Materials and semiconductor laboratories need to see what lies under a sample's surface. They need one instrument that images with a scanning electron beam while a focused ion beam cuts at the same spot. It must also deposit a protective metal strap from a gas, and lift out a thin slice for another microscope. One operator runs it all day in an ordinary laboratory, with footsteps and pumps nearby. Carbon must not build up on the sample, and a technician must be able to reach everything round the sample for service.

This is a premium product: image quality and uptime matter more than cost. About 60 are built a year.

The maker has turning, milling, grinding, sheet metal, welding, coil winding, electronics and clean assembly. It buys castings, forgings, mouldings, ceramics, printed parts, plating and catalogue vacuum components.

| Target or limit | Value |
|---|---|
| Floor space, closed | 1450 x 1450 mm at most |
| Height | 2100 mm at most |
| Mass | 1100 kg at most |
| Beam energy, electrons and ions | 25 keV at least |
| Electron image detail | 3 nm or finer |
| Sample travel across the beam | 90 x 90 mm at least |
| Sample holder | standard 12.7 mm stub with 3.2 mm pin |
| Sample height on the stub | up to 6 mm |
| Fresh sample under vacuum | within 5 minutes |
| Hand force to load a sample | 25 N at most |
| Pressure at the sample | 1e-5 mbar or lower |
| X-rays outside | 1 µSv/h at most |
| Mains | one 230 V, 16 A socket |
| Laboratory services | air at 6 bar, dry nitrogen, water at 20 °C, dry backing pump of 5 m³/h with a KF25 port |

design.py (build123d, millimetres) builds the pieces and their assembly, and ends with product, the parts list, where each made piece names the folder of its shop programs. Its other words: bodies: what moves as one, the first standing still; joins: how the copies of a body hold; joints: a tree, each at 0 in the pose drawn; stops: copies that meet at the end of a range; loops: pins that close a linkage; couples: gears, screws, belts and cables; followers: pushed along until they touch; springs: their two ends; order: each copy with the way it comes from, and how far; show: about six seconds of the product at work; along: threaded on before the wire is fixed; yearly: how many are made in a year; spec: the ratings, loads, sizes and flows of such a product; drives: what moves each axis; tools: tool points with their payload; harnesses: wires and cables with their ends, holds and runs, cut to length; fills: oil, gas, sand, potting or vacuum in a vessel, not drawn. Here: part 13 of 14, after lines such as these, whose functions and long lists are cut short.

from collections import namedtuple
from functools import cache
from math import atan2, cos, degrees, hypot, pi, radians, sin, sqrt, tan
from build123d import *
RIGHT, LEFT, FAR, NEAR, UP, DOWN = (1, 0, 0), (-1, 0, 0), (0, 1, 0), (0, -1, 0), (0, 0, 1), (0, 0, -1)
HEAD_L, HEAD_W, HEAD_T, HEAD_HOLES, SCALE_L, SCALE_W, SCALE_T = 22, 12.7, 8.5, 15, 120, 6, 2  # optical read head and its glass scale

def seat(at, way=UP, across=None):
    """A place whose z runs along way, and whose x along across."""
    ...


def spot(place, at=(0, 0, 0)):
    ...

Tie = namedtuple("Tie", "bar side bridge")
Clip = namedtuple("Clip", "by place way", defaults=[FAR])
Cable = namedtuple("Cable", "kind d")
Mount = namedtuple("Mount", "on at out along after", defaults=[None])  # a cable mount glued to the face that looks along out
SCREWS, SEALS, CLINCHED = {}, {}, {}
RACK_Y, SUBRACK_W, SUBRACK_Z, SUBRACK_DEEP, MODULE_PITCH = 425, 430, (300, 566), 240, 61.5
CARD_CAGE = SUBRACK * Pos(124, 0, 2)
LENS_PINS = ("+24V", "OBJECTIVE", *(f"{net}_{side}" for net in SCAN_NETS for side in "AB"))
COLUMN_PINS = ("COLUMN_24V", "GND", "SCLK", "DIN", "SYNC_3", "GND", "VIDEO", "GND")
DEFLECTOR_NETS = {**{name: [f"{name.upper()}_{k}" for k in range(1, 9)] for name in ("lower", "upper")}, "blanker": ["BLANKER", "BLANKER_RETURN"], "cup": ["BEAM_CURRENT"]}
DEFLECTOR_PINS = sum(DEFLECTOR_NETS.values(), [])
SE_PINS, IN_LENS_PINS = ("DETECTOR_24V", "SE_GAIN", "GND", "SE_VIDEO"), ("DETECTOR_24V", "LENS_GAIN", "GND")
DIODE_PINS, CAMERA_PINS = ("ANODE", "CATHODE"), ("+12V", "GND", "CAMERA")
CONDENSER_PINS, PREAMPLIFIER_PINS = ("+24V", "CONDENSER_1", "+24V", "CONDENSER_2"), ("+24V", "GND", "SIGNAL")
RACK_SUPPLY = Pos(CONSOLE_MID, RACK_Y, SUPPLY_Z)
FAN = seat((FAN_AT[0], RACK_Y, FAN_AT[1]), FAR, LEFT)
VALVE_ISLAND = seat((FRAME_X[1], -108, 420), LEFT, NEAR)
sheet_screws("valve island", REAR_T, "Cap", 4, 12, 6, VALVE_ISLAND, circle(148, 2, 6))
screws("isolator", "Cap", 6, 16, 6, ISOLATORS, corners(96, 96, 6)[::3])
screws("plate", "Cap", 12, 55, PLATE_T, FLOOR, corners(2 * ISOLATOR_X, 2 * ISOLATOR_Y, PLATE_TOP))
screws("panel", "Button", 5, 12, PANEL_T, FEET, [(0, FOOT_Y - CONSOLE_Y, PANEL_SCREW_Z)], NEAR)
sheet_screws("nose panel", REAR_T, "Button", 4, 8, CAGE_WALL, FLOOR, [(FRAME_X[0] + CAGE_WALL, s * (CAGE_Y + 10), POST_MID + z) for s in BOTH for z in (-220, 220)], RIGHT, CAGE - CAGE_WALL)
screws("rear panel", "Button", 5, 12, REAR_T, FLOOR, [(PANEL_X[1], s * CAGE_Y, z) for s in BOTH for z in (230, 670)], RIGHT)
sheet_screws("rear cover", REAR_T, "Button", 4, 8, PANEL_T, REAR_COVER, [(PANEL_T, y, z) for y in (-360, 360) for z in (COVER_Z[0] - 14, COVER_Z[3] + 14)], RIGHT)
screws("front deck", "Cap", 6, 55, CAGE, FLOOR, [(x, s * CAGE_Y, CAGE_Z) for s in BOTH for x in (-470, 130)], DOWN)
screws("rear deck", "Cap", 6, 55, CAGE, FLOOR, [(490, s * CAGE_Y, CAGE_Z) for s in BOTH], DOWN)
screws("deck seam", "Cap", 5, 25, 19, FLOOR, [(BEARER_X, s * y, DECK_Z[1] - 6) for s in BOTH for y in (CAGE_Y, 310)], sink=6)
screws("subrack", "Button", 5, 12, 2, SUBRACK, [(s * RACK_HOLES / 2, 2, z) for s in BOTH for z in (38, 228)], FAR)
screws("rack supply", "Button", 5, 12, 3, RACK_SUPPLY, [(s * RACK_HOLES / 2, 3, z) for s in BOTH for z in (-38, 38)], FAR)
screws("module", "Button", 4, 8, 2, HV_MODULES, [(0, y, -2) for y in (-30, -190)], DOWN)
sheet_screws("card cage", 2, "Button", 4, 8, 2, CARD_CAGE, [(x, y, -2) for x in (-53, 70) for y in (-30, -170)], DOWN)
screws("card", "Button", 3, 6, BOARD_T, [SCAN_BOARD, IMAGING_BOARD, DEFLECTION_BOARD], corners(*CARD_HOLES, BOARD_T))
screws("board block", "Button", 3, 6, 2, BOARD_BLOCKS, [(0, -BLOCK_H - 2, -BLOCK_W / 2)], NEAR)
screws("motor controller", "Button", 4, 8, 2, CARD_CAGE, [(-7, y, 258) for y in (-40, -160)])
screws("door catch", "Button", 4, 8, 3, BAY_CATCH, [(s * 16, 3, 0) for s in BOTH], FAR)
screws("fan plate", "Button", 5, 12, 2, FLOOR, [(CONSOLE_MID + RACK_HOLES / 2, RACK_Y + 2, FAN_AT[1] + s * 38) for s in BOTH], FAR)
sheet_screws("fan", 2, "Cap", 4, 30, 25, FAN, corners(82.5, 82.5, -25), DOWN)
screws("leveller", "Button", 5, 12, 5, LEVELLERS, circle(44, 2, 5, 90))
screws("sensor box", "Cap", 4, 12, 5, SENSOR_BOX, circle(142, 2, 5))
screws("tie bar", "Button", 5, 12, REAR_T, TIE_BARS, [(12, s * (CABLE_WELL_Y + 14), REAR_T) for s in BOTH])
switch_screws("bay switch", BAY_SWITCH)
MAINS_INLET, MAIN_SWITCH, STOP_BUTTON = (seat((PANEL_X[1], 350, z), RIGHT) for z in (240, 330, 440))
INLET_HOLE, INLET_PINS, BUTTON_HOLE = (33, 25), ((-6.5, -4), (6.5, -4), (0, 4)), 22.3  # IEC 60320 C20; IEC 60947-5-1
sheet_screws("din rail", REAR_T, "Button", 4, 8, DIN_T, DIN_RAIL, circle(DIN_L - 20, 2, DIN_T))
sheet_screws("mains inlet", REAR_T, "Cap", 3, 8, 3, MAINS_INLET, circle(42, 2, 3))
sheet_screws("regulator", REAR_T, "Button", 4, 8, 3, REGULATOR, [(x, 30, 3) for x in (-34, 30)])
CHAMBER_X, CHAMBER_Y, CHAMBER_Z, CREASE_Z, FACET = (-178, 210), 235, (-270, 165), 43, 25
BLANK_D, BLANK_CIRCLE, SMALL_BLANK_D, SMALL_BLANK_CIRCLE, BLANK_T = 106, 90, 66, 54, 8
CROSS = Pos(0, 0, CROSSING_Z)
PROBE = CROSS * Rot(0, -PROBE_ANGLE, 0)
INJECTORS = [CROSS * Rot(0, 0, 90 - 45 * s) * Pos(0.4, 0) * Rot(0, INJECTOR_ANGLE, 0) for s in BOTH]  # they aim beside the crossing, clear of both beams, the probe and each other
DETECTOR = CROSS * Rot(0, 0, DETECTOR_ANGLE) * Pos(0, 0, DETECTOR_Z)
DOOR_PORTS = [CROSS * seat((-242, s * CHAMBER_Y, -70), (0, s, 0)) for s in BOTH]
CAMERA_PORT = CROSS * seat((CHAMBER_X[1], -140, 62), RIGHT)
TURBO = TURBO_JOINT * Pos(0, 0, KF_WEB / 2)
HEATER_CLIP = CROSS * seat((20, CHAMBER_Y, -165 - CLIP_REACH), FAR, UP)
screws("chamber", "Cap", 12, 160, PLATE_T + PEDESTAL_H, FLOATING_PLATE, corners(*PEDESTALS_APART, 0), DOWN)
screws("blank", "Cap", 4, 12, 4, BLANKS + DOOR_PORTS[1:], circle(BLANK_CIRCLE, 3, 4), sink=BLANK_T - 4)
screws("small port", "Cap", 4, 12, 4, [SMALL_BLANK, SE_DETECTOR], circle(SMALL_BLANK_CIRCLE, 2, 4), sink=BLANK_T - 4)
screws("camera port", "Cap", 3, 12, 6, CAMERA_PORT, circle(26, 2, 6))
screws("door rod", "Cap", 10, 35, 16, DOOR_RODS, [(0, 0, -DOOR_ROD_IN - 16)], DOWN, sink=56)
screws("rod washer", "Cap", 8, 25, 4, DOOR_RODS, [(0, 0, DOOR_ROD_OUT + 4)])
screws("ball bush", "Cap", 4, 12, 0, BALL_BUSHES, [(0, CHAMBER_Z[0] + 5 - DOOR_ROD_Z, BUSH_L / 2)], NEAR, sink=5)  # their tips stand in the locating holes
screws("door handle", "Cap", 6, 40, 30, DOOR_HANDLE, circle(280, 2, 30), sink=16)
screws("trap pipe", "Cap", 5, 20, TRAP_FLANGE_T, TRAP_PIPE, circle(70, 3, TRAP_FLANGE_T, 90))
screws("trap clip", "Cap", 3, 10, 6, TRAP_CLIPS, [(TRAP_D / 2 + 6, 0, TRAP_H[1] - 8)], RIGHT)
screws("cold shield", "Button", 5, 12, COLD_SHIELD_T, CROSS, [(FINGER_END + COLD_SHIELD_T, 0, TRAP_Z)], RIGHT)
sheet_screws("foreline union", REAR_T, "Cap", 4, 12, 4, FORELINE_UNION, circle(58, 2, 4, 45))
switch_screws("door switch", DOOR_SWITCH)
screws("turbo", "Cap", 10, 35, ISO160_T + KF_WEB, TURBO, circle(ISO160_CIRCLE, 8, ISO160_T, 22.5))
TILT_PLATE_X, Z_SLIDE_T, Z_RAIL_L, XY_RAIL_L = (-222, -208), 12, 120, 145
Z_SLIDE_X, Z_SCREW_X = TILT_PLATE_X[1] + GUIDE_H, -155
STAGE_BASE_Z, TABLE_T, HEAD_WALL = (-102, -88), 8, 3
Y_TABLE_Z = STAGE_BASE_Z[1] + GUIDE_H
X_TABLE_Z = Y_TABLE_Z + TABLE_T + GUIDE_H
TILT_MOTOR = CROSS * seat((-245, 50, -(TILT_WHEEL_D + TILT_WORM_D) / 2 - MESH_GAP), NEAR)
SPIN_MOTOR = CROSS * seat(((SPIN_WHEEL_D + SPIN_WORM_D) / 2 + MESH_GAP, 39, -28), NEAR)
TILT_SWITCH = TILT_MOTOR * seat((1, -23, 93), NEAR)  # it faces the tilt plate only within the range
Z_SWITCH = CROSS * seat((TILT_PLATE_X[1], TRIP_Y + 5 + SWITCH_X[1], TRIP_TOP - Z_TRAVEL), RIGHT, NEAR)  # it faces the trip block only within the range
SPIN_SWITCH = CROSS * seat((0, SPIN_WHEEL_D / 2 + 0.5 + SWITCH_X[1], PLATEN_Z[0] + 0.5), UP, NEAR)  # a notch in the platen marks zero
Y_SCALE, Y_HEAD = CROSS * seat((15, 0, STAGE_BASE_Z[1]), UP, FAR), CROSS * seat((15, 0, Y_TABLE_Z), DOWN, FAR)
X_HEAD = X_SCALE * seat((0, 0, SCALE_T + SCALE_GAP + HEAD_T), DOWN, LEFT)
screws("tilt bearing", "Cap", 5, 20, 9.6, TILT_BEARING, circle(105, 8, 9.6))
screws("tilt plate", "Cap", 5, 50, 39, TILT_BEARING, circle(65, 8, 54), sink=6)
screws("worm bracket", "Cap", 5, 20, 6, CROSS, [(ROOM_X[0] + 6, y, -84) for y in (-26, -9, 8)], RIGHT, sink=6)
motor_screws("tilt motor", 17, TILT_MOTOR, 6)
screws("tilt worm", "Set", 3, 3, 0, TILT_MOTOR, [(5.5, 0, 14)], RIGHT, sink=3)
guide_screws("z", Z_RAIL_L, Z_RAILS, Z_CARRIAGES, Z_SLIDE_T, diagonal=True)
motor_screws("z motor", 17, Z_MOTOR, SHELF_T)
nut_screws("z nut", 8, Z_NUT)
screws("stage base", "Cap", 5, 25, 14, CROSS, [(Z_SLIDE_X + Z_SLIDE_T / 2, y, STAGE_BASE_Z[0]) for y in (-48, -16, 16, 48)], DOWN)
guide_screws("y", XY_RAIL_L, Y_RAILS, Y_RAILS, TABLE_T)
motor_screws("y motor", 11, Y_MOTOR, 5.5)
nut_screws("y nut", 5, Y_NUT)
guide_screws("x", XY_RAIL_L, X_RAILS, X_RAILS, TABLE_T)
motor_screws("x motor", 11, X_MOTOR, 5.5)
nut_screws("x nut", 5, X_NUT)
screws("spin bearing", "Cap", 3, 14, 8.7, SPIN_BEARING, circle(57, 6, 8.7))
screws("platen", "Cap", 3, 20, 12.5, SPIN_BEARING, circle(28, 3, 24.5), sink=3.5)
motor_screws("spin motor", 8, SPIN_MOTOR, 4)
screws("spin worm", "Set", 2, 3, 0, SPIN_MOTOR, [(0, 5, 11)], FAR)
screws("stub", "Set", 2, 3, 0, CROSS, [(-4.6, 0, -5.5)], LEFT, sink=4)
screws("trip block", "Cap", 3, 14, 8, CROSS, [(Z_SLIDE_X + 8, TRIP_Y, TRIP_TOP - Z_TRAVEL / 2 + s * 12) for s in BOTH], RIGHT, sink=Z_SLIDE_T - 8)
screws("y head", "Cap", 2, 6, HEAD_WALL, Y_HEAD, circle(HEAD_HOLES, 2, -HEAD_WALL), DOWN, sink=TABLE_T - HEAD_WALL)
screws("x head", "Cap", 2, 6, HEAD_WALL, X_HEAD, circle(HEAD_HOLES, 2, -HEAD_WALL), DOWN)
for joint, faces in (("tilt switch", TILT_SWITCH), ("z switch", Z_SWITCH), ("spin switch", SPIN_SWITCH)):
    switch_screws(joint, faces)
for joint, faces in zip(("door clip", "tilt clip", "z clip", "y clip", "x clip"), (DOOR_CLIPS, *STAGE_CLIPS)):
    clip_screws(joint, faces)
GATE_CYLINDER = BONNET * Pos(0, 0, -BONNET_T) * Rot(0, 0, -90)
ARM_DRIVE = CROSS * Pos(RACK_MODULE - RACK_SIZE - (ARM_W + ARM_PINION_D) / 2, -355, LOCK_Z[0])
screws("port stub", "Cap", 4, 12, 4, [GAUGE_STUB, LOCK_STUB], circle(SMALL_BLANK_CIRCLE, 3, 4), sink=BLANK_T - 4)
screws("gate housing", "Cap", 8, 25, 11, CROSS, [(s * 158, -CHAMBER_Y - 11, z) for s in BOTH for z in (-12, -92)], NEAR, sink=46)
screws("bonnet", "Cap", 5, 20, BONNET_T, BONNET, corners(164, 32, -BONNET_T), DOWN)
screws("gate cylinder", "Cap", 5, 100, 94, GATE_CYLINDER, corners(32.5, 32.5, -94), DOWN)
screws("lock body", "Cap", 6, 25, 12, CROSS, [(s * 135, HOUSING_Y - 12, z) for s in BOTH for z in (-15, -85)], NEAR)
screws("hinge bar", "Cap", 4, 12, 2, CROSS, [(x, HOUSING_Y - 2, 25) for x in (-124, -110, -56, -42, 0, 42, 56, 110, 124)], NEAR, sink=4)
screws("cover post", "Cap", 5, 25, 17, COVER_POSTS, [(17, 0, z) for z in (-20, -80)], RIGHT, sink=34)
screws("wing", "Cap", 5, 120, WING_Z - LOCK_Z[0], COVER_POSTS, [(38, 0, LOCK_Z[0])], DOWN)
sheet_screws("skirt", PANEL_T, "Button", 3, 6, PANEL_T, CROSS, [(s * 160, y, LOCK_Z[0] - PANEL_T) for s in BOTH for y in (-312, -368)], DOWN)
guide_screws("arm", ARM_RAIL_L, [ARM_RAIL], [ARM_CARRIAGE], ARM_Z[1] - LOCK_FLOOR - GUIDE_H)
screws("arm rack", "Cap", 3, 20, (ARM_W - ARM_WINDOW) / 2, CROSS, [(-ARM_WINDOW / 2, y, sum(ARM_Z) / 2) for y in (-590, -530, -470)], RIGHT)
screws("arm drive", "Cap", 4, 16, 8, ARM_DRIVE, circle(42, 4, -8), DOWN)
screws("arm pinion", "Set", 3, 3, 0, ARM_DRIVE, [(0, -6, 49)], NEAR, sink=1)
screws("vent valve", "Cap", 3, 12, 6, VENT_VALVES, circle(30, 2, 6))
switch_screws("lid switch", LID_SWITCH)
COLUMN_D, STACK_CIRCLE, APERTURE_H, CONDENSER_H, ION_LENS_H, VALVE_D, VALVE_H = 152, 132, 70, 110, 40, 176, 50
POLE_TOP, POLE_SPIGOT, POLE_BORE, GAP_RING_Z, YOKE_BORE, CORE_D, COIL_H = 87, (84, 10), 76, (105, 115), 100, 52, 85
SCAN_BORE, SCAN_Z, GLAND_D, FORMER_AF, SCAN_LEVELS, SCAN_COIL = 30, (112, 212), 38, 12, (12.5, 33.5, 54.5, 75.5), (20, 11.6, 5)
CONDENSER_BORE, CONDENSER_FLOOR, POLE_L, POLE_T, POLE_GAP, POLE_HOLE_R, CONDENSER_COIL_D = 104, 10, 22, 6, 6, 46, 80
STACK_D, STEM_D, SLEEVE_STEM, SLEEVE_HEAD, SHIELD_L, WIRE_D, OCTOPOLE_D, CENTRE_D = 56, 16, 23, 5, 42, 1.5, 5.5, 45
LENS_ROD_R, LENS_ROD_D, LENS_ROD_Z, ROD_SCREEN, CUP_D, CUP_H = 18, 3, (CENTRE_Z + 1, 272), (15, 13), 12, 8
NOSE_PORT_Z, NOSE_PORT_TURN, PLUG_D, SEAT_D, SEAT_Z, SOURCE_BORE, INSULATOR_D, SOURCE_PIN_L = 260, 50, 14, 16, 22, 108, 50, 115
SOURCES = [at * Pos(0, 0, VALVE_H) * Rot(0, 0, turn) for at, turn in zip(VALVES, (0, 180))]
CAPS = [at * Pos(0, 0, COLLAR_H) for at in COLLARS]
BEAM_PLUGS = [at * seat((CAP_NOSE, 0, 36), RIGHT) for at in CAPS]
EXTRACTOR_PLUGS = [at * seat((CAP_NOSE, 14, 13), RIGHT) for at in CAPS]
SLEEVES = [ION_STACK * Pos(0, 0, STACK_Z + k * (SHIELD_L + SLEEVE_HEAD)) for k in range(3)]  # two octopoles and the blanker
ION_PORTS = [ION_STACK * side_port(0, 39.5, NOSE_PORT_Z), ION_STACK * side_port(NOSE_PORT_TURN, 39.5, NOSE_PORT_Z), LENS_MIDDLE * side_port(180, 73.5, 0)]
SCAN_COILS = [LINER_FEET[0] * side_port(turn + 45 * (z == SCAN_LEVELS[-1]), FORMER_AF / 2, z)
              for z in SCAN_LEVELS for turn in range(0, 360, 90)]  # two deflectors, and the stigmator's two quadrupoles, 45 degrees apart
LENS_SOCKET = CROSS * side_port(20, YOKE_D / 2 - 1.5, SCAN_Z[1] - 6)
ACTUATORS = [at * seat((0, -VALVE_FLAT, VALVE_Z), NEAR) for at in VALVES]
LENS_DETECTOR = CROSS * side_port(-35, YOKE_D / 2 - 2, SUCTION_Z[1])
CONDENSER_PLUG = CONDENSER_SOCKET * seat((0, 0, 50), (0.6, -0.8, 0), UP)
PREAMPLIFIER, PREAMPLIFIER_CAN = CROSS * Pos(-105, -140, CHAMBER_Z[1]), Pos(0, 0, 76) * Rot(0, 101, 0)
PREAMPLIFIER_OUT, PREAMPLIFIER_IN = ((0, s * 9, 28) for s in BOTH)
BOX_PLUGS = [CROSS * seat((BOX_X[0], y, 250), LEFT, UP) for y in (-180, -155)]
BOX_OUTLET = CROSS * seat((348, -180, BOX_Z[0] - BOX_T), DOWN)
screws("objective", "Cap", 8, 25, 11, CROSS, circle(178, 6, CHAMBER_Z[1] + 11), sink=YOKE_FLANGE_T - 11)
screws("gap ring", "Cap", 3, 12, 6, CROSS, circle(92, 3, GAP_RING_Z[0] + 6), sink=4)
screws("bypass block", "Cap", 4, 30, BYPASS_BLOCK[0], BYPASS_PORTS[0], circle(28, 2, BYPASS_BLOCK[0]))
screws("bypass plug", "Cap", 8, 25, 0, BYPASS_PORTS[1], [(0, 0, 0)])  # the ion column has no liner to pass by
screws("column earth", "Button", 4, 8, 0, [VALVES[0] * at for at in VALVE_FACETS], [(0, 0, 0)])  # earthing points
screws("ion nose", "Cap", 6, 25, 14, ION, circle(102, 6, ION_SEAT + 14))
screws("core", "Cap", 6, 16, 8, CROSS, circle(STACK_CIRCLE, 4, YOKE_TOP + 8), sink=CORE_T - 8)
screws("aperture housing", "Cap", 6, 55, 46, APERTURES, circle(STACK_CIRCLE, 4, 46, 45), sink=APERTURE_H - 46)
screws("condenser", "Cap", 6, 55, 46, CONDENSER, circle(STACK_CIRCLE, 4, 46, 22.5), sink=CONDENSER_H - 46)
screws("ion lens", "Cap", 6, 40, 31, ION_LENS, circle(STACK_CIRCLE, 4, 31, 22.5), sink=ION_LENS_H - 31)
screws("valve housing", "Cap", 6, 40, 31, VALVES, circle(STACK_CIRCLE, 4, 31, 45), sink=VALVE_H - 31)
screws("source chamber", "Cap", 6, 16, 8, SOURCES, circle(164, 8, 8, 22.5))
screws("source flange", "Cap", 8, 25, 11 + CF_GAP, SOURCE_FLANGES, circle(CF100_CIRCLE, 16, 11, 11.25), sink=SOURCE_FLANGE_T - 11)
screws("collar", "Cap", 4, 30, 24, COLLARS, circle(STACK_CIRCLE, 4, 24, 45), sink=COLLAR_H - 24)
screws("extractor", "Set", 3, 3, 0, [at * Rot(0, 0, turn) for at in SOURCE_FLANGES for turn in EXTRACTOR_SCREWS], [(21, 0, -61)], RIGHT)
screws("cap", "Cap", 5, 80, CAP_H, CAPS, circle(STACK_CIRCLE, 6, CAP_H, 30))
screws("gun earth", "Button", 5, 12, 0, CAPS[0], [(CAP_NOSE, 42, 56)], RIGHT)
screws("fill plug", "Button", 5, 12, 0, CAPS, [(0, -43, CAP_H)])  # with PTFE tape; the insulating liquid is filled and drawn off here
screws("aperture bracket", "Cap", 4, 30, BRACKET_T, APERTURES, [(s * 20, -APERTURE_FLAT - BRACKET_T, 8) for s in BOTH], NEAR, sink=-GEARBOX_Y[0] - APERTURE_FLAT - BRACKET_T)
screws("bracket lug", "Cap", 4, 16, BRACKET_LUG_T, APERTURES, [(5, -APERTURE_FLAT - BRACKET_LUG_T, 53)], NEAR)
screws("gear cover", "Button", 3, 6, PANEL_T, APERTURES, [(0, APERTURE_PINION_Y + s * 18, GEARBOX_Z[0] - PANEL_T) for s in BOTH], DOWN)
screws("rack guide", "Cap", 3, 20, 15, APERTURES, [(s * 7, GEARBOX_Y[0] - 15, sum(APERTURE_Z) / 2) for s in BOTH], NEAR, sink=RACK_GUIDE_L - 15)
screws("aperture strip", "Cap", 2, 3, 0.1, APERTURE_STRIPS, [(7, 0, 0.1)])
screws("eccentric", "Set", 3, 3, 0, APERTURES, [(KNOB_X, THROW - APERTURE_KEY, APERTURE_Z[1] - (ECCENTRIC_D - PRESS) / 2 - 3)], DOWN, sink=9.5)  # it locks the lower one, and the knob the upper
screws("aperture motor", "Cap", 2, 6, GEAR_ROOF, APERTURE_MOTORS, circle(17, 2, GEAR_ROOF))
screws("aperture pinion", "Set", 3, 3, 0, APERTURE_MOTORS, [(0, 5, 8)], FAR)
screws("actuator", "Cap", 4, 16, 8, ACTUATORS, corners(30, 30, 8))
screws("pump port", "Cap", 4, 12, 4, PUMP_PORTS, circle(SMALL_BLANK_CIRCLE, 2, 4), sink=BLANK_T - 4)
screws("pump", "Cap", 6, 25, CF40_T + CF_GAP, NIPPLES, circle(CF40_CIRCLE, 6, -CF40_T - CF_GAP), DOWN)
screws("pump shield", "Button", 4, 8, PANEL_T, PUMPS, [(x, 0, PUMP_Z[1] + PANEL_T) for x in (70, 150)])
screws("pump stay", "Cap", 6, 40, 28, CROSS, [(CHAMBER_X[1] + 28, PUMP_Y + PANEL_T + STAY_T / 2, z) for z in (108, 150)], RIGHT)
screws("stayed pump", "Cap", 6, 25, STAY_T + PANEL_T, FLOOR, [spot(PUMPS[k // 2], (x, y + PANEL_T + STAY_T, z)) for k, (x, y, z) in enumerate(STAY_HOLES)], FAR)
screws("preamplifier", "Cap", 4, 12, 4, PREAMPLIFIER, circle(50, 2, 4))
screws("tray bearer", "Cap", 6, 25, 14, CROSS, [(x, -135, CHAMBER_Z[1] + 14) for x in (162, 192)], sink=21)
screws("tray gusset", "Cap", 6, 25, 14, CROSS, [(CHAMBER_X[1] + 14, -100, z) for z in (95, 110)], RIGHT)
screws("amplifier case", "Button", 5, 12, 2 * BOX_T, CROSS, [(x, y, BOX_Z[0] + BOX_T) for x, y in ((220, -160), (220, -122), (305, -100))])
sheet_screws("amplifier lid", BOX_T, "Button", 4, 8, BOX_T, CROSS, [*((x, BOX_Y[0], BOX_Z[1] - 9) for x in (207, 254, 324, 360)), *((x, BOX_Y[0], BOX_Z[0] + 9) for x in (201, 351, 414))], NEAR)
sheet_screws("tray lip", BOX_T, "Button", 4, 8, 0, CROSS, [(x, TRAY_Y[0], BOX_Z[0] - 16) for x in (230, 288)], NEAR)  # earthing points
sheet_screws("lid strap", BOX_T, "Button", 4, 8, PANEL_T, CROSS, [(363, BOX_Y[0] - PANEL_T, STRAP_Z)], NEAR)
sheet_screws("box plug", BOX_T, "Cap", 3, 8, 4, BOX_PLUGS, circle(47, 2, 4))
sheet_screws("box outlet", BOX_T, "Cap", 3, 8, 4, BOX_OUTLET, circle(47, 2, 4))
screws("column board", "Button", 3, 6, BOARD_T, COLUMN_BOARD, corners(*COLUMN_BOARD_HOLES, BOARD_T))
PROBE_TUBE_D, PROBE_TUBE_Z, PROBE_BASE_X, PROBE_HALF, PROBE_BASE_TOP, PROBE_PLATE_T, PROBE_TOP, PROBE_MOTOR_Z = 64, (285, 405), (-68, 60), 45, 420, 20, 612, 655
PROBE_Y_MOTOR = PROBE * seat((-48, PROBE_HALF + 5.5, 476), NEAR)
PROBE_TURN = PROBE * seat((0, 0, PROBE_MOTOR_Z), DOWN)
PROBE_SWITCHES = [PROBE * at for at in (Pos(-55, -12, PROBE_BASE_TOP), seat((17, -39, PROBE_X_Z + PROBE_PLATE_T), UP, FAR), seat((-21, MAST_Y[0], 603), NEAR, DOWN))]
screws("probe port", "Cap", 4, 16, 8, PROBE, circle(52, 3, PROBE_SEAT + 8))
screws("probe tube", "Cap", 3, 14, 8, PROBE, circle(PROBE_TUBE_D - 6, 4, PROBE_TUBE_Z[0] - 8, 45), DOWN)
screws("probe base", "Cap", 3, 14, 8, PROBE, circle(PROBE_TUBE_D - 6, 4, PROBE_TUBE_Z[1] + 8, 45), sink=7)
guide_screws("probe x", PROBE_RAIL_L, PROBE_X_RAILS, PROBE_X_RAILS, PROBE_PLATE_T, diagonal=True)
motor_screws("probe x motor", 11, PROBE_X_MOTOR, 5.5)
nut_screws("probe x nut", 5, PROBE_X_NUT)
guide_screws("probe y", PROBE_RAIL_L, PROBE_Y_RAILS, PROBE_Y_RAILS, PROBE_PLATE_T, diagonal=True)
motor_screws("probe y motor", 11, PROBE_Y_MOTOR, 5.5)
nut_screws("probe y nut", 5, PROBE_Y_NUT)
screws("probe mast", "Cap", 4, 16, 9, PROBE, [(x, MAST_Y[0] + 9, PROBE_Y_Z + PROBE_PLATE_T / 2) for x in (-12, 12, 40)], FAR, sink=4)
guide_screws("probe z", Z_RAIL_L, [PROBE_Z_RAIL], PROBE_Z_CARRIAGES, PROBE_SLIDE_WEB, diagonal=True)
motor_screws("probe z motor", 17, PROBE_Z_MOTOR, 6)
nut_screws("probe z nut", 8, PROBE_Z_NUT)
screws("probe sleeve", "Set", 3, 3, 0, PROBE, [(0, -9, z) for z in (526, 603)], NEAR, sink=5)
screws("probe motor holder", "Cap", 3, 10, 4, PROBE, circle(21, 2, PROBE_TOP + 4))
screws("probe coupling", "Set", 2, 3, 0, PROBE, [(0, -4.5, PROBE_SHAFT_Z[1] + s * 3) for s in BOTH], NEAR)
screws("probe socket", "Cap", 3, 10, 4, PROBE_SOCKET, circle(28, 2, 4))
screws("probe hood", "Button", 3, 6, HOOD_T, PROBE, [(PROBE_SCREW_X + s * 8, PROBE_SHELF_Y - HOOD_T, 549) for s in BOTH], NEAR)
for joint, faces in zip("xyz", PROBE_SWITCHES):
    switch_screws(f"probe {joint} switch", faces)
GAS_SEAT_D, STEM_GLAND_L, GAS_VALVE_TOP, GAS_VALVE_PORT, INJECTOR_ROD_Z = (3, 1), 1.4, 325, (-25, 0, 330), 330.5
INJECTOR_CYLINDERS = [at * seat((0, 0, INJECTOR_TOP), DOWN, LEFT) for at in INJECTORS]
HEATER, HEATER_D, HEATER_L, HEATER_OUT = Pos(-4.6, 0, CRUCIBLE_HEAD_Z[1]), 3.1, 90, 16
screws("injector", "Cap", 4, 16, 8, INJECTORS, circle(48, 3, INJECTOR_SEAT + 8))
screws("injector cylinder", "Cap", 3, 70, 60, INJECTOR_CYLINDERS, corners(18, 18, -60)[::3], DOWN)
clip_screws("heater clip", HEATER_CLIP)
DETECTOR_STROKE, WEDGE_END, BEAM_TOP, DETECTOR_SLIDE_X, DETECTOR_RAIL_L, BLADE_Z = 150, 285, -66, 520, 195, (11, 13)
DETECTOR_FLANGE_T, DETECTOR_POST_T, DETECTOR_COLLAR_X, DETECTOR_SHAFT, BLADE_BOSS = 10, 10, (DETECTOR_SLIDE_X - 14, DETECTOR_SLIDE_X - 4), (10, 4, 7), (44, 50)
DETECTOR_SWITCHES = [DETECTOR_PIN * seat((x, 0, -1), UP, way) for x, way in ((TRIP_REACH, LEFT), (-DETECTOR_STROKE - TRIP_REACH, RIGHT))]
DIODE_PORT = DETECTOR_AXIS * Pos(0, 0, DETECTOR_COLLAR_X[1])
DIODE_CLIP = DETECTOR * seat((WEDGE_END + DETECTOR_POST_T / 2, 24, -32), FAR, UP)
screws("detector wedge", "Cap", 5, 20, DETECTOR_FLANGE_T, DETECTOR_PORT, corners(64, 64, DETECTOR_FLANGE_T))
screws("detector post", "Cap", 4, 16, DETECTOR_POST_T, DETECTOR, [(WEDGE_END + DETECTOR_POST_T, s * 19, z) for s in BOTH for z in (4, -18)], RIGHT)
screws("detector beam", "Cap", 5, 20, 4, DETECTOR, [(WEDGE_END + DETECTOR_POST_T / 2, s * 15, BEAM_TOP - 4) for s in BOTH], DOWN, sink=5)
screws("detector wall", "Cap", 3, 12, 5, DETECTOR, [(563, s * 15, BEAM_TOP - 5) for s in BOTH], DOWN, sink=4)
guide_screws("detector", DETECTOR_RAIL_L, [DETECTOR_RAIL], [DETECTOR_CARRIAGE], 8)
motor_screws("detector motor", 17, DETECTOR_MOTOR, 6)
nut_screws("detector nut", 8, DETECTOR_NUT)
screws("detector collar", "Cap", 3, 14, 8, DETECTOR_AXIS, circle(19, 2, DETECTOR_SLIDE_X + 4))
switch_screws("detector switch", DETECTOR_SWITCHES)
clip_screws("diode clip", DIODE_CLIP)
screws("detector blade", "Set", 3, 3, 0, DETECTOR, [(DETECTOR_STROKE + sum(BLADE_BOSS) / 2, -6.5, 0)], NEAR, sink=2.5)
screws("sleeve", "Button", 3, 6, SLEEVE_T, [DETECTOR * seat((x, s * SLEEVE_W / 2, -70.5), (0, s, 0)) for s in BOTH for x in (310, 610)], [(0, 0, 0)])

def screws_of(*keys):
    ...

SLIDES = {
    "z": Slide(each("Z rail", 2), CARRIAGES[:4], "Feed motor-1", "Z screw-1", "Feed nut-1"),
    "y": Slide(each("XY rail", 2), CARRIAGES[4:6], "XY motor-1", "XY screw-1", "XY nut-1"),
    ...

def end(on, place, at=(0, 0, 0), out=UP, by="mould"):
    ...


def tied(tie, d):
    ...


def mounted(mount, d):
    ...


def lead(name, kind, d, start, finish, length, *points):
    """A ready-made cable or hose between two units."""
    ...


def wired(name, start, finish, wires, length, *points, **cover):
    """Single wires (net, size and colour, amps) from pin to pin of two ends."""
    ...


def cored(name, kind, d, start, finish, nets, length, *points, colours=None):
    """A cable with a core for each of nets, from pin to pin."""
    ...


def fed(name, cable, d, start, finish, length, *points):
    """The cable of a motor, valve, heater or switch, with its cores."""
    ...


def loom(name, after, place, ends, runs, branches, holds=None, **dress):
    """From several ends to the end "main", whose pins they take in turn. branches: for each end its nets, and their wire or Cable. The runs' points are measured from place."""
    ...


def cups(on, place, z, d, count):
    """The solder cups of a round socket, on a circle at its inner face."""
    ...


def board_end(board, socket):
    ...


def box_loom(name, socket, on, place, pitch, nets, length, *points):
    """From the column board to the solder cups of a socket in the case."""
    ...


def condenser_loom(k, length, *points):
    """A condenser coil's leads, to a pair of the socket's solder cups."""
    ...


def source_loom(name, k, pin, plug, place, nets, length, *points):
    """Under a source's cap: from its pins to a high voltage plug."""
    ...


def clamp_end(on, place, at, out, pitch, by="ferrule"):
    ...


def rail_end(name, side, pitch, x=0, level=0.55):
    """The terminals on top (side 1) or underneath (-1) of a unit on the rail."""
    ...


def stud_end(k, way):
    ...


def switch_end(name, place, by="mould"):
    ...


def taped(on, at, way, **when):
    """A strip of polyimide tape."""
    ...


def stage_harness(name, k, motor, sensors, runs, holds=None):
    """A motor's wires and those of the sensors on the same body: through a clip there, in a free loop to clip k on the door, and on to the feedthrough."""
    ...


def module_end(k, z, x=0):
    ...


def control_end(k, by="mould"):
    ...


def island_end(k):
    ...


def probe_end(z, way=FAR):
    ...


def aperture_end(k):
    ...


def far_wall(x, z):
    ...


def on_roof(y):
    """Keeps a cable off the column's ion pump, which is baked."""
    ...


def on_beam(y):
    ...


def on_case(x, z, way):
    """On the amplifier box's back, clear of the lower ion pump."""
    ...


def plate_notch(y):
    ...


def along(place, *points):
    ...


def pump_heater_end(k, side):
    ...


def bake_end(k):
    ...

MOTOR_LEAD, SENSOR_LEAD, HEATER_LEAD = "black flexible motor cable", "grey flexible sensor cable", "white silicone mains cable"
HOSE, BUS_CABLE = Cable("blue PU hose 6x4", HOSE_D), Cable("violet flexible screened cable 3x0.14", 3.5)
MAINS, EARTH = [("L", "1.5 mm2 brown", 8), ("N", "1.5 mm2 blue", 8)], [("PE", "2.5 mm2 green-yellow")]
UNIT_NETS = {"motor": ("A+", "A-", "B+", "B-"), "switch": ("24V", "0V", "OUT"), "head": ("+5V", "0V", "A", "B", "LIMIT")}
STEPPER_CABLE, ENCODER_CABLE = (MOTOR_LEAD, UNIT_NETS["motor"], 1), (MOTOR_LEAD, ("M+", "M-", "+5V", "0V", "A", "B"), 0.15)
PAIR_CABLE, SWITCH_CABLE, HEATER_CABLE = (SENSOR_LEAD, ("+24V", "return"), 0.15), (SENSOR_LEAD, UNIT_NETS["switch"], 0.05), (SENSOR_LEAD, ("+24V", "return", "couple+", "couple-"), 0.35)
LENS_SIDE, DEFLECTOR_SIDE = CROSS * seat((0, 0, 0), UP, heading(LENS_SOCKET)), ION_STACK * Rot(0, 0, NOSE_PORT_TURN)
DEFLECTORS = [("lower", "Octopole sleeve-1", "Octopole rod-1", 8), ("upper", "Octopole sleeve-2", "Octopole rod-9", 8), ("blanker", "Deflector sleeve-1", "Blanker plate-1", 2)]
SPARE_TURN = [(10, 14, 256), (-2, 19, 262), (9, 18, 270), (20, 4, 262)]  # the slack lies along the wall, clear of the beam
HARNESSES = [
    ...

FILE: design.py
    wired("Gun earth", end(screws_of("gun earth")[0], CAPS[0] * SCREWS["gun earth"].seats[0], out=RIGHT, by="ring M5"), stud_end(3, UP), [("PE", "6 mm2 green-yellow")], [1340, 420],
          (110, 85, 1868), (200, 60, 1850), (300, 50, 1775), (350, 55, 1620), (400, 55, 1450), (395, 60, 1150), (365, 60, 850), Tie(2, 1, 3), (400, 20, 660), (550, 20, 540)),
    wired("Amplifier earth", {**end(screws_of("amplifier lid")[-1], CROSS * SCREWS["amplifier lid"].seats[-1], out=RIGHT, by="ring M4"), "row": list(NEAR)}, stud_end(4, UP), EARTH, [635, 410],
          (445, -205, 1310), (425, -170, 1200), (400, -110, 1150), (385, -90, 1000), (360, -70, 850), Tie(2, 1, -6), (400, -50, 660), (550, -15, 550)),
    lead("Condenser", "white control cable", 10, end("Condenser socket-1", CONDENSER_PLUG, (0, 0, 55)), end("Box plug-2", BOX_PLUGS[1], (0, 0, 42)), 225, (70, -145, 1420)),
    lead("Lens signal", "white coax", 4, end("Lens detector-1", LENS_DETECTOR, (-19, 0, 86), LEFT), end("Preamplifier-1", PREAMPLIFIER * PREAMPLIFIER_CAN, PREAMPLIFIER_IN), 225,
         (60, -125, 1385)),
    cored("Preamplifier", "white flexible screened cable 3x0.5", 8, end("Preamplifier-1", PREAMPLIFIER * PREAMPLIFIER_CAN, PREAMPLIFIER_OUT), end("Box plug-1", BOX_PLUGS[0], (0, 0, 42)), PREAMPLIFIER_PINS, 255,
          (-30, -165, 1335), (25, -185, 1330), (90, -182, 1360)),
    cored("Amplifier", "grey flexible control cable 8x0.5", 14, end("Box outlet-1", BOX_OUTLET, (0, 0, 83)), board_end("Scan", 3), COLUMN_PINS, [510, 630],
          (345, -120, 1160), (345, -105, 1030), (328, -140, 850), Tie(2, -1, -11), (345, -115, 620), (290, -10, 480), (195, 110, 458)),
    box_loom("Box outlet", 1, "Box outlet-1", BOX_OUTLET, 2, COLUMN_PINS, 155, (358, -150, 290), (348, -180, 240)),
    box_loom("Box condenser", 2, "Box plug-2", BOX_PLUGS[1], 2.3, CONDENSER_PINS, 180, (240, -135, 350), (228, -155, 270)),
    box_loom("Box preamplifier", 3, "Box plug-1", BOX_PLUGS[0], 2.3, PREAMPLIFIER_PINS, 150, (244, -135, 298), (230, -178, 256)),
    condenser_loom(1, 130, (POLE_HOLE_R, 0, 10), (POLE_HOLE_R, 0, 36), (41, 21, 50), (48, 4, 57)),
    condenser_loom(2, 85, (41, -21, -1), (48, -4, 9)),
    loom("Lens coils", "@scan coils", LENS_SIDE,
         {"main": cups("Lens socket-1", LENS_SOCKET, -10, 9, len(LENS_PINS)), "objective": end("Objective coil-1", LENS_SIDE, (36, 10, GAP_RING_Z[1] + COIL_H), UP, "lead"),
          "scan": {**cups("Scan former-1", LENS_SIDE * seat((7, 0, SCAN_Z[1] - 6), LEFT), 0, 4, len(LENS_PINS) - 2), "after": f"Scan coil-{len(SCAN_COILS)}"}},
         [["objective", 90, (34, 12, 232), (45, 4, 222), (52, 0, 207), "main"], ["scan", 110, (28, 0, 206), (37, -10, 230), (52, 0, 207), "main"]],
         {"objective": (LENS_PINS[:2], "AWG22 PTFE"), "scan": (LENS_PINS[2:], Cable("white flexible PTFE cable 12x0.05", 2.2))}),
    cored("Lens", "grey flexible screened cable 14x0.34", 8, end("Lens socket-1", LENS_SOCKET, (0, 0, 42)), board_end("Scan", 2), LENS_PINS, [685, 450],
          (170, 50, 1308), (228, 38, 1296), (275, 20, 1220), (282, 0, 1000), Tie(1, 1, 0), (270, 25, 600), (195, 120, 512)),
    *[source_loom(name, k, 1, "Beam", BEAM_PLUGS[k], ("heater+", "suppressor", "heater-"), 120, (-14, -8, 82), (20, -12, 96)) for k, name in enumerate(("Emitter", "Ion emitter"))],
    *[source_loom(name, k, 3, "Extractor", EXTRACTOR_PLUGS[k], ("live",), 125, (-12, 24, 62), (20, 30, 74)) for k, name in enumerate(("Gun pin", "Ion pin"))],
    loom("Deflectors", "Shield tube-3", DEFLECTOR_SIDE,
         {"main": cups("Deflector feedthrough-1", ION_PORTS[1], -10, 8, 19),
          "cup": {**end("Faraday cup-1", SLEEVES[2] * Rot(0, 0, NOSE_PORT_TURN), (CUP_D / 2, 0, -CUP_H / 2), RIGHT, "weld"), "after": "Faraday cup-1"},
          **{name: {**cups(on, at * Rot(0, 0, NOSE_PORT_TURN) * seat((6.5, 0, SLEEVE_STEM + SLEEVE_HEAD), DOWN), 0, 3, count), "after": electrode}
             for (name, on, electrode, count), at in zip(DEFLECTORS, SLEEVES)}},
         [["lower", 164, (14, 0, 198), (14, 0, 249), *SPARE_TURN, "main"], ["upper", 117, (14, 0, 235), (14, 0, 249), *SPARE_TURN, "main"], ["blanker", 71, *SPARE_TURN, "main"],
          ["cup", 106, (15, 0, 226), (14, 0, 249), *SPARE_TURN, "main"]],
         {name: (nets, "AWG30 PTFE") for name, nets in DEFLECTOR_NETS.items()}, dressed=True),
    cored("Ion deflection", "grey flexible screened cable 19x0.14", 8, end("Deflector feedthrough-1", ION_PORTS[1], (0, 0, 46)), board_end("Deflection", 2), DEFLECTOR_PINS, [650, 575],
          (60, 282, 1130), (220, 258, 985), (282, 110, 880), Tie(1, 1, 6), (260, 80, 580), (160, 85, 470), (65, 120, 455)),
    lead("Ion objective", "grey silicone high voltage cable", 8, end("Nose feedthrough-1", ION_PORTS[0], (0, 0, 46)), module_end(3, 60), [620, 750],
         (150, 243, 1205), (255, 225, 1060), (285, 115, 890), Tie(1, 1, 7), (275, 90, 520), (170, 95, 385), (10, 105, 364), (-46, 155, 362)),
    lead("Ion condenser", "grey silicone high voltage cable", 8, end("Lens feedthrough-1", ION_PORTS[2], (0, 0, 46)), module_end(3, 130), [720, 675],
         (200, 285, 1325), (290, 215, 1100), (285, 120, 890), Tie(1, 1, 8), (265, 100, 560), (160, 100, 450), (10, 105, 434), (-46, 155, 432)),
    cored("Lens detector", SENSOR_LEAD, 4, end("Lens detector-1", LENS_DETECTOR, (0, 46, 86), FAR), board_end("Imaging", 4), IN_LENS_PINS, [245, 540, 535],
          (148, -78, 1445), (160, -62, 1400), (162, -60, 1320), on_roof(-60), (250, -55, 1255), (280, -45, 1100), Tie(1, -1, -1), (262, 50, 600), (190, 105, 510), (90, 140, 495)),
    cored("Camera", "white flexible screened cable 3x0.25", 6, end("Chamber camera-1", CAMERA_PORT, (0, 0, 16)), board_end("Imaging", 6), CAMERA_PINS, [505, 665],
          (300, -120, 1170), (325, -90, 1100), (335, -100, 850), Tie(2, -1, -8), (330, -20, 620), (240, 110, 470), (95, 130, 462)),
    lead("Column valve air", *HOSE, end("Valve actuator-1", ACTUATORS[0], (0, 0, 118), by="fitting"), island_end(6), [400, 255, 595, 405],
         (40, -235, 1570), (110, -140, 1500), (170, -72, 1505), on_case(260, 1520, RIGHT), (375, -73, 1490), on_case(410, 1350, DOWN), (405, -72, 1280), (365, -90, 850), Tie(2, 1, -9), (450, -140, 600)),
    lead("Jacket", HEATER_LEAD, 7, end("Heater jacket-1", SOURCES[0], (0, COLUMN_D / 2 + 3, 60), FAR), bake_end(0), [1090, 790],
         (100, 130, 1620), (270, 120, 1400), (270, 125, 950), Tie(1, -1, 8), (275, 110, 380), (370, 108, 270), (490, 110, 265)),
    lead("Gun pump heater", HEATER_LEAD, 7, pump_heater_end(1, -1), bake_end(1), [1140, 800],
         (100, -78, 1680), (100, -70, 1600), (160, -30, 1540), (190, 60, 1510), (200, 100, 1440), (255, 112, 1280), (262, 70, 950), Tie(1, -1, 5), (275, 85, 370), (370, 95, 265), (490, 99, 265)),
    lead("Column pump heater", HEATER_LEAD, 7, pump_heater_end(1, 1), pump_heater_end(2, 1), 350, (302, -58, 1670), (300, -60, 1600), (345, -62, 1520), (388, -58, 1480)),
    lead("Ion pump heater", HEATER_LEAD, 7, pump_heater_end(3, 1), bake_end(-1), [830, 780],
         (315, 350, 1440), (300, 220, 1180), (262, 115, 900), Tie(1, -1, 9), (278, 125, 390), (370, 120, 275), (490, 121, 268)),
    wired("Heater mains", rail_end("Contactor-1", 1, 30, level=0.25), rail_end("Heater relay-1", 1, 8, -7), [(net, wire, 2.2) for net, wire, _ in MAINS], 170, (540, 165, 495), (525, 122, 490), cover="sleeve"),
    fed("Heater relay", PAIR_CABLE, 3, rail_end("Heater relay-1", 1, 5, 11), control_end(19), 565, (505, 98, 480), (450, 100, 430), (290, 135, 340), (150, 150, 357)),
    fed("Probe turn", ENCODER_CABLE, 3, end("Probe turn motor-1", PROBE_TURN, (-7, 0, -56), LEFT), end("Probe socket-1", PROBE, (PROBE_BASE_X[0] - 13, 0, 467.5)), 288,
         *along(PROBE, (-50, -10, 660), (-85, -10, 560))),
    fed("Probe X", STEPPER_CABLE, 3, end(SLIDES["probe x"].motor, PROBE, (50, 77, 437), FAR), probe_end(425), 235, *along(PROBE, (20, 112, 425), (-70, 80, 420))),
    fed("Probe Y", STEPPER_CABLE, 3, end(SLIDES["probe y"].motor, PROBE_Y_MOTOR, (0, 0, -32), DOWN), probe_end(440), 200, *along(PROBE, (-55, 115, 470), (-90, 105, 430), (-88, 50, 435))),
    fed("Probe Z", STEPPER_CABLE, 3, end(SLIDES["probe z"].motor, PROBE, (64, 21.15, 575), FAR), probe_end(455), 295, *along(PROBE, (20, 80, 560), (-70, 65, 520), (-85, 45, 470))),
    fed("Probe X home", SWITCH_CABLE, 2, switch_end("Limit switch-4", PROBE_SWITCHES[0]), probe_end(436, NEAR), 55, *along(PROBE, (-76, -26, 426), (-82, -26, 435))),
    fed("Probe Y home", SWITCH_CABLE, 2, switch_end("Limit switch-5", PROBE_SWITCHES[1]), probe_end(452, NEAR), 175, *along(PROBE, (-5, -75, 455), (-70, -60, 452))),
    fed("Probe Z home", SWITCH_CABLE, 2, switch_end("Limit switch-6", PROBE_SWITCHES[2]), probe_end(460, LEFT), 260, *along(PROBE, (-40, 24, 636), (-78, 22, 595), (-112, 6, 490))),
    lead("Probe", MOTOR_LEAD, 7, end("Probe socket-1", PROBE, (PROBE_BASE_X[0] - 13, 0, 307.5), DOWN), control_end(0), [170, 575, 410, 340],
         (-250, 15, 1270), (-205, 45, 1297), Mount("Chamber-1", spot(CROSS, (-190, 110, CHAMBER_Z[1])), UP, FAR), (-180, 200, 1285), (-150, 250, 1150), (-110, 245, 990), far_wall(20, 935),
         (200, 245, 930), (240, 180, 870), Tie(1, -1, 11), (240, 140, 680), (170, 150, 560)),
    stage_harness("Tilt", 0, end("Tilt motor-1", TILT_MOTOR, (0, 0, -40), DOWN, "lead"), {"switch": switch_end("Limit switch-1", TILT_SWITCH, "lead")},
                  [["motor", 90, (-255, 125, -90), "door"], ["switch", 220, (-262, -25, -100), (-262, 80, -112), "door"], ["door", 125, (-240, 180, -95), "main"]]),
    stage_harness("Z", 1, end(SLIDES["z"].motor, CROSS, (Z_SCREW_X - 21.15, 0, 52), LEFT, "lead"), {"switch": switch_end("Limit switch-2", Z_SWITCH, "lead")},
                  [["motor", 80, (-197, 8, 48), (-203, 28, 28), "clip"], ["switch", 60, (-205, 22, -60), "tape", 60, (-205, 27, 8), "clip"],
                   ["clip", 190, (-215, 90, 35), (-245, 115, 10), (-260, 125, -30), "door"], ["door", 125, (-240, 180, -50), "main"]], taped("Tilt plate-1", (TILT_PLATE_X[1] + 1, 25, -25), UP, after="@tilt plate")),
    stage_harness("Y", 2, end(SLIDES["y"].motor, CROSS, (82, 104, -73), LEFT, "lead"), {},
                  [["motor", 155, (10, 90, -98), "clip"], ["clip", 360, (-130, 95, -115), (-200, 110, -110), (-250, 125, -88), "door"], ["door", 125, (-240, 180, -80), "main"]]),
    stage_harness("X", 3, end(SLIDES["x"].motor, CROSS, (-104, 70, -61), FAR, "lead"), {"head": end("Read head-1", Y_HEAD, (HEAD_L / 2, 0, 3), RIGHT, "lead")},
                  [["motor", 35, (-93, 78, -65), "clip"], ["head", 75, (8, 28, -77), "tape", 95, (-78, 52, -79), "clip"],
                   ["clip", 320, (-100, 140, -75), (-160, 150, -80), (-215, 120, -70), (-252, 125, -70), "door"], ["door", 125, (-240, 180, -70), "main"]],
                  taped("Y table-1", (-42, 30, Y_TABLE_Z - 1), LEFT, after="Cable clip-8")),
    stage_harness("Spin", 4, end("Spin motor-1", SPIN_MOTOR, (-10, 0, -22), LEFT, "lead"),
                  {"switch": switch_end("Limit switch-3", SPIN_SWITCH, "lead"), "head": end("Read head-2", X_HEAD, (HEAD_L / 2, 0, 3), RIGHT, "lead")},
                  [["motor", 40, (0, 62, -35), "clip"], ["switch", 45, (-4, 58, -32), "clip"], ["head", 80, (-28, -48, -62), (-37, -44, -44), "tape", 100, (-30, 40, -43), "clip"],
                   ["clip", 370, (-30, 135, -45), (-120, 160, -45), (-210, 125, -50), (-252, 125, -54), "door"], ["door", 125, (-240, 180, -60), "main"]],
                  taped("X table-1", (-37.5, -12, X_TABLE_Z + TABLE_T + 1), FAR)),
    lead("Stage signals", "grey flexible control cable", 8, end("Stage feedthrough-1", DOOR_PORTS[1], (0, -11, BLANK_T + 6)), control_end(11), [1140, 495],
         (-240, 355, 1025), (-270, 425, 865), (-60, 430, 845), (190, 360, 850), (275, 205, 885), Tie(1, 1, 13), (265, 140, 620), (150, 130, 460)),
    lead("Stage", "grey flexible control cable", 8, end("Stage feedthrough-1", DOOR_PORTS[1], (0, 11, BLANK_T + 6)), control_end(3), [1055, 410],
         (-240, 340, 1000), (-260, 400, 860), (-60, 410, 845), (180, 340, 850), (255, 200, 880), Tie(1, -1, 12), (250, 150, 620), (175, 130, 515)),
    fed("Arm", STEPPER_CABLE, 5, end("Arm drive-1", ARM_DRIVE, (0, 21, -75), FAR), control_end(8), [275, 630],
        (-60, -285, 890), (-45, -265, 825), (-5, -245, 800), plate_notch(-250), (20, -235, 690), (40, -100, 520), (80, 120, 477)),

    fed("Detector", STEPPER_CABLE, 5, end(SLIDES["detector"].motor, DETECTOR, (600, 0, -45), RIGHT), control_end(9), [225, 460, 540],
         *along(DETECTOR, (622, 18, -45), (600, 36, -50)), on_beam(34), *along(DETECTOR, (300, 35, -58), (272, 38, -95)), Tie(1, -1, -5), (265, -20, 640), (240, 120, 460)),
    loom("Detector ends", "@fan", DETECTOR, {"main": control_end(13), "out": switch_end("Limit switch-7", DETECTOR_SWITCHES[0], "lead"), "in": switch_end("Limit switch-8", DETECTOR_SWITCHES[1], "lead")},
         [["out", 145, (560, -30, -55), (540, -41, -63), "mount", 505, (300, -38, -62), (275, -30, -85), (275, 25, -108), "tie"], ["in", 390, (300, -32, -62), (277, -26, -85), (277, 25, -105), "tie"],
          ["tie", 565, (215, 130, -480), (70, 190, -690), "main"]],
         {name: ([f"{name} {net}" for net in UNIT_NETS["switch"]], Cable(SENSOR_LEAD, 3)) for name in ("out", "in")},
         {"tie": tied(Tie(1, -1, -6), 5), "mount": mounted(on_beam(-40), 3)}),
    loom("Diode", "Detector diode-1", DETECTOR, {"main": end("Diode feedthrough-1", DIODE_PORT, (0, 0, -5), DOWN, "lead"), "diode": end("Detector diode-1", DETECTOR, (DETECTOR_STROKE + 6, 0, BLADE_Z[0] - 0.5), DOWN, "lead")},
         [["diode", 378, (DETECTOR_STROKE + 20, 0, 1), (DETECTOR_STROKE + BLADE_BOSS[0], 0, 0), "main"]], {"diode": (DIODE_PINS, Cable("white flexible PTFE cable 2x0.035", 1))}),
    cored("Diode signal", "black flexible screened robot cable", 2, end("Diode feedthrough-1", DIODE_PORT, (0, 0, 16)), board_end("Imaging", 5), DIODE_PINS, [310, 340, 555],
          *along(DETECTOR, (556, 16, 2), (530, 33, -12), (400, 32, -24)), Clip("Cable clip-10", DIODE_CLIP, NEAR),
          *along(DETECTOR, (272, 36, -60), (272, 42, -110)), Tie(1, -1, -4), (255, 20, 600), (190, 110, 495), (90, 145, 482)),
    fed("Electron aperture", ENCODER_CABLE, 4, aperture_end(1), control_end(1), [385, 880, 400],
         (-60, -120, 1535), (-105, -40, 1490), (-80, 60, 1445), Mount("Aperture housing-1", (0, COLUMN_D / 2, 1440), FAR, RIGHT), (100, 95, 1430),
         (250, 105, 1330), (280, 110, 1100), Tie(1, -1, 6), (250, 100, 640), (140, 150, 550)),
    fed("Electron spray aperture", ENCODER_CABLE, 4, aperture_end(2), control_end(2), [395, 545, 440],
         (60, -110, 1515), (135, -55, 1490), (158, -45, 1330), on_roof(-45), (250, -40, 1255), (270, -30, 1100), Tie(1, -1, 2), (255, 80, 640), (120, 135, 560)),
    fed("Ion aperture", ENCODER_CABLE, 4, aperture_end(3), control_end(4), [665, 390], (70, 405, 1240), (180, 340, 1100), (245, 180, 900), Tie(1, -1, 13), (240, 160, 620), (140, 160, 520)),
    fed("Ion spray aperture", ENCODER_CABLE, 4, aperture_end(4), control_end(5), [450, 330, 400],
        (-60, 400, 1210), (-20, 320, 1050), far_wall(120, 985), (215, 240, 965), (235, 200, 900), Tie(1, -1, 14), (232, 168, 620), (120, 165, 520)),
    lead("Gate air", *HOSE, end("Gate cylinder-1", GATE_CYLINDER, (0, -23.5, -88), NEAR, "fitting"), island_end(9), [240, 710],
         (-70, -270, 860), (-45, -280, 820), (-5, -275, 800), plate_notch(-270), (25, -285, 690), (240, -170, 570), (480, -160, 540)),
    lead("Ion valve air", *HOSE, end("Valve actuator-2", ACTUATORS[1], (0, 0, 118), by="fitting"), island_end(2), [810, 480], (60, 510, 1190), (300, 300, 1020), (370, 150, 860), Tie(2, 1, 11), (390, 100, 660), (510, -50, 540)),
    lead("Injector 1 air", *HOSE, end("Injector cylinder-1", INJECTOR_CYLINDERS[0], (0, -14.5, -54), NEAR, "fitting"), island_end(3), [575, 555, 465],
         (-145, 255, 1370), (-105, 265, 1120), (-70, 245, 995), far_wall(20, 970), (220, 245, 965), (365, 110, 880), Tie(2, 1, 8), (390, 70, 660), (510, -65, 540)),
    lead("Injector 2 air", *HOSE, end("Injector cylinder-2", INJECTOR_CYLINDERS[1], (0, -14.5, -54), NEAR, "fitting"), island_end(4), [235, 490, 455],
         (238, 155, 1365), Mount("Chamber-1", (CHAMBER_X[1], 165, 1200), RIGHT, DOWN), (260, 140, 1050), (355, 85, 900), Tie(2, 1, 6), (390, 40, 660), (510, -80, 540)),
    lead("Gas valve 1 air", *HOSE, end("Gas valve-1", INJECTORS[0], GAS_VALVE_PORT, by="fitting"), island_end(1), [705, 545, 480],
         (-165, 185, 1425), (-145, 245, 1425), (-120, 285, 1330), (-118, 275, 1120), (-80, 245, 1010), far_wall(20, 985), (225, 248, 980), (372, 150, 880), Tie(2, 1, 13), (400, 110, 660), (505, -45, 540)),
    lead("Gas valve 2 air", *HOSE, end("Gas valve-2", INJECTORS[1], GAS_VALVE_PORT, by="fitting"), island_end(0), [355, 505, 420],
         (185, 160, 1425), (235, 140, 1410), (245, 140, 1330), Mount("Chamber-1", (CHAMBER_X[1], 145, 1200), RIGHT, DOWN), (265, 125, 1050), (335, 20, 900), Tie(2, -1, 1), (380, 10, 660), (505, -35, 540)),
    fed("Injector 1 heater", HEATER_CABLE, 3, end("Crucible heater-1", INJECTORS[0] * HEATER, (-HEATER_OUT, 0, 2.5), LEFT), control_end(20), [660, 445, 555],
         (-110, 135, 1385), (-100, 215, 1345), (-115, 260, 1120), (-85, 245, 990), Clip("Cable clip-11", HEATER_CLIP), (210, 245, 945), (245, 145, 860), Tie(1, -1, 10), (240, 125, 560), (115, 150, 370)),
    fed("Injector 2 heater", HEATER_CABLE, 3, end("Crucible heater-2", INJECTORS[1] * HEATER, (-HEATER_OUT, 0, 2.5), LEFT), control_end(21), [785, 565],
         (130, 100, 1398), (205, 100, 1370), (262, 122, 1180), Tie(1, -1, 7), (255, 110, 520), (170, 150, 340)),
    lead("Valve island", "grey control cable", 6, end("Valve island-1", VALVE_ISLAND, (-35, 0, 55)), control_end(18), 525, (420, -40, 400), (280, 110, 350), (175, 150, 355)),
    lead("Turbo", "black power cable", 8, end("Turbo case-1", TURBO, (0, -105, 200), NEAR), end("Rack supply-1", RACK_SUPPLY, (60, -SUBRACK_DEEP, 0), NEAR), 520, (20, 160, 600), (60, 100, 480), (70, 110, 300)),
    cored("Turbo control", *BUS_CABLE, end("Turbo case-1", TURBO, (-30, -105, 200), NEAR), control_end(10), ("TURBO_A", "TURBO_B", "0V"), 335, (60, 170, 580), (110, 165, 490)),
    wired("Fan", end("Fan frame-1", FAN, (-46, 0, -12), LEFT, "lead"), control_end(6), [("Fan +24V", "AWG24 red", 0.15), ("Fan return", "AWG24 black", 0.15)], [160, 245],
          (215, 390, 610), Mount("Card cage-1", spot(CARD_CAGE, (70, -130, 258)), UP, NEAR), (200, 195, 555), (160, 180, 490), cover="sleeve"),
    wired("Inlet", clamp_end("Mains inlet-1", MAINS_INLET, (0, INLET_PINS[0][1], -32), DOWN, 2 * INLET_PINS[1][0], "spade 6.3"), clamp_end("Main switch-1", MAIN_SWITCH, (0, -24, -42), NEAR, 14),
          MAINS, 110, (495, 350, 245), (510, 350, 280), cover="sleeve"),
    wired("Inlet earth", clamp_end("Mains inlet-1", MAINS_INLET, (*INLET_PINS[2], -32), DOWN, 1, "spade 6.3"), stud_end(1, UP), EARTH, 150, (515, 335, 255), (535, 290, 280), (562, 270, 265)),
    wired("Main switch", clamp_end("Main switch-1", MAIN_SWITCH, (0, 24, -42), FAR, 14), rail_end("Breaker-1", 1, 17.8), MAINS, 195, (525, 315, 395), (525, 290, 460), (525, 260, 468), cover="sleeve"),
    wired("Breaker", rail_end("Breaker-1", -1, 17.8, level=0.3), rail_end("Contactor-1", -1, 30, level=0.25), MAINS, 170, (540, 245, 300), (540, 175, 300), cover="sleeve"),
    wired("Control mains", rail_end("Breaker-1", -1, 17.8), rail_end("Control supply-1", -1, 7), [(net, wire, 0.2) for net, wire, _ in MAINS], 85, (520, 250, 315), (510, 228, 315), cover="sleeve"),
    wired("Control", rail_end("Control supply-1", 1, 7), rail_end("Safety relay-1", 1, 7, level=0.3), [("+24V control", "0.75 mm2 red", 0.3), ("0V control", "0.75 mm2 black", 0.3)], 65, (515, 215, 465)),
    cored("Stop", "yellow flexible control cable 4x0.5", 5.7, clamp_end("Stop button-1", STOP_BUTTON, (0, 19, -38), FAR, 5), rail_end("Safety relay-1", 1, 5), ("S11", "S12", "S21", "S22"), 215,
          (525, 330, 495), (505, 220, 490)),
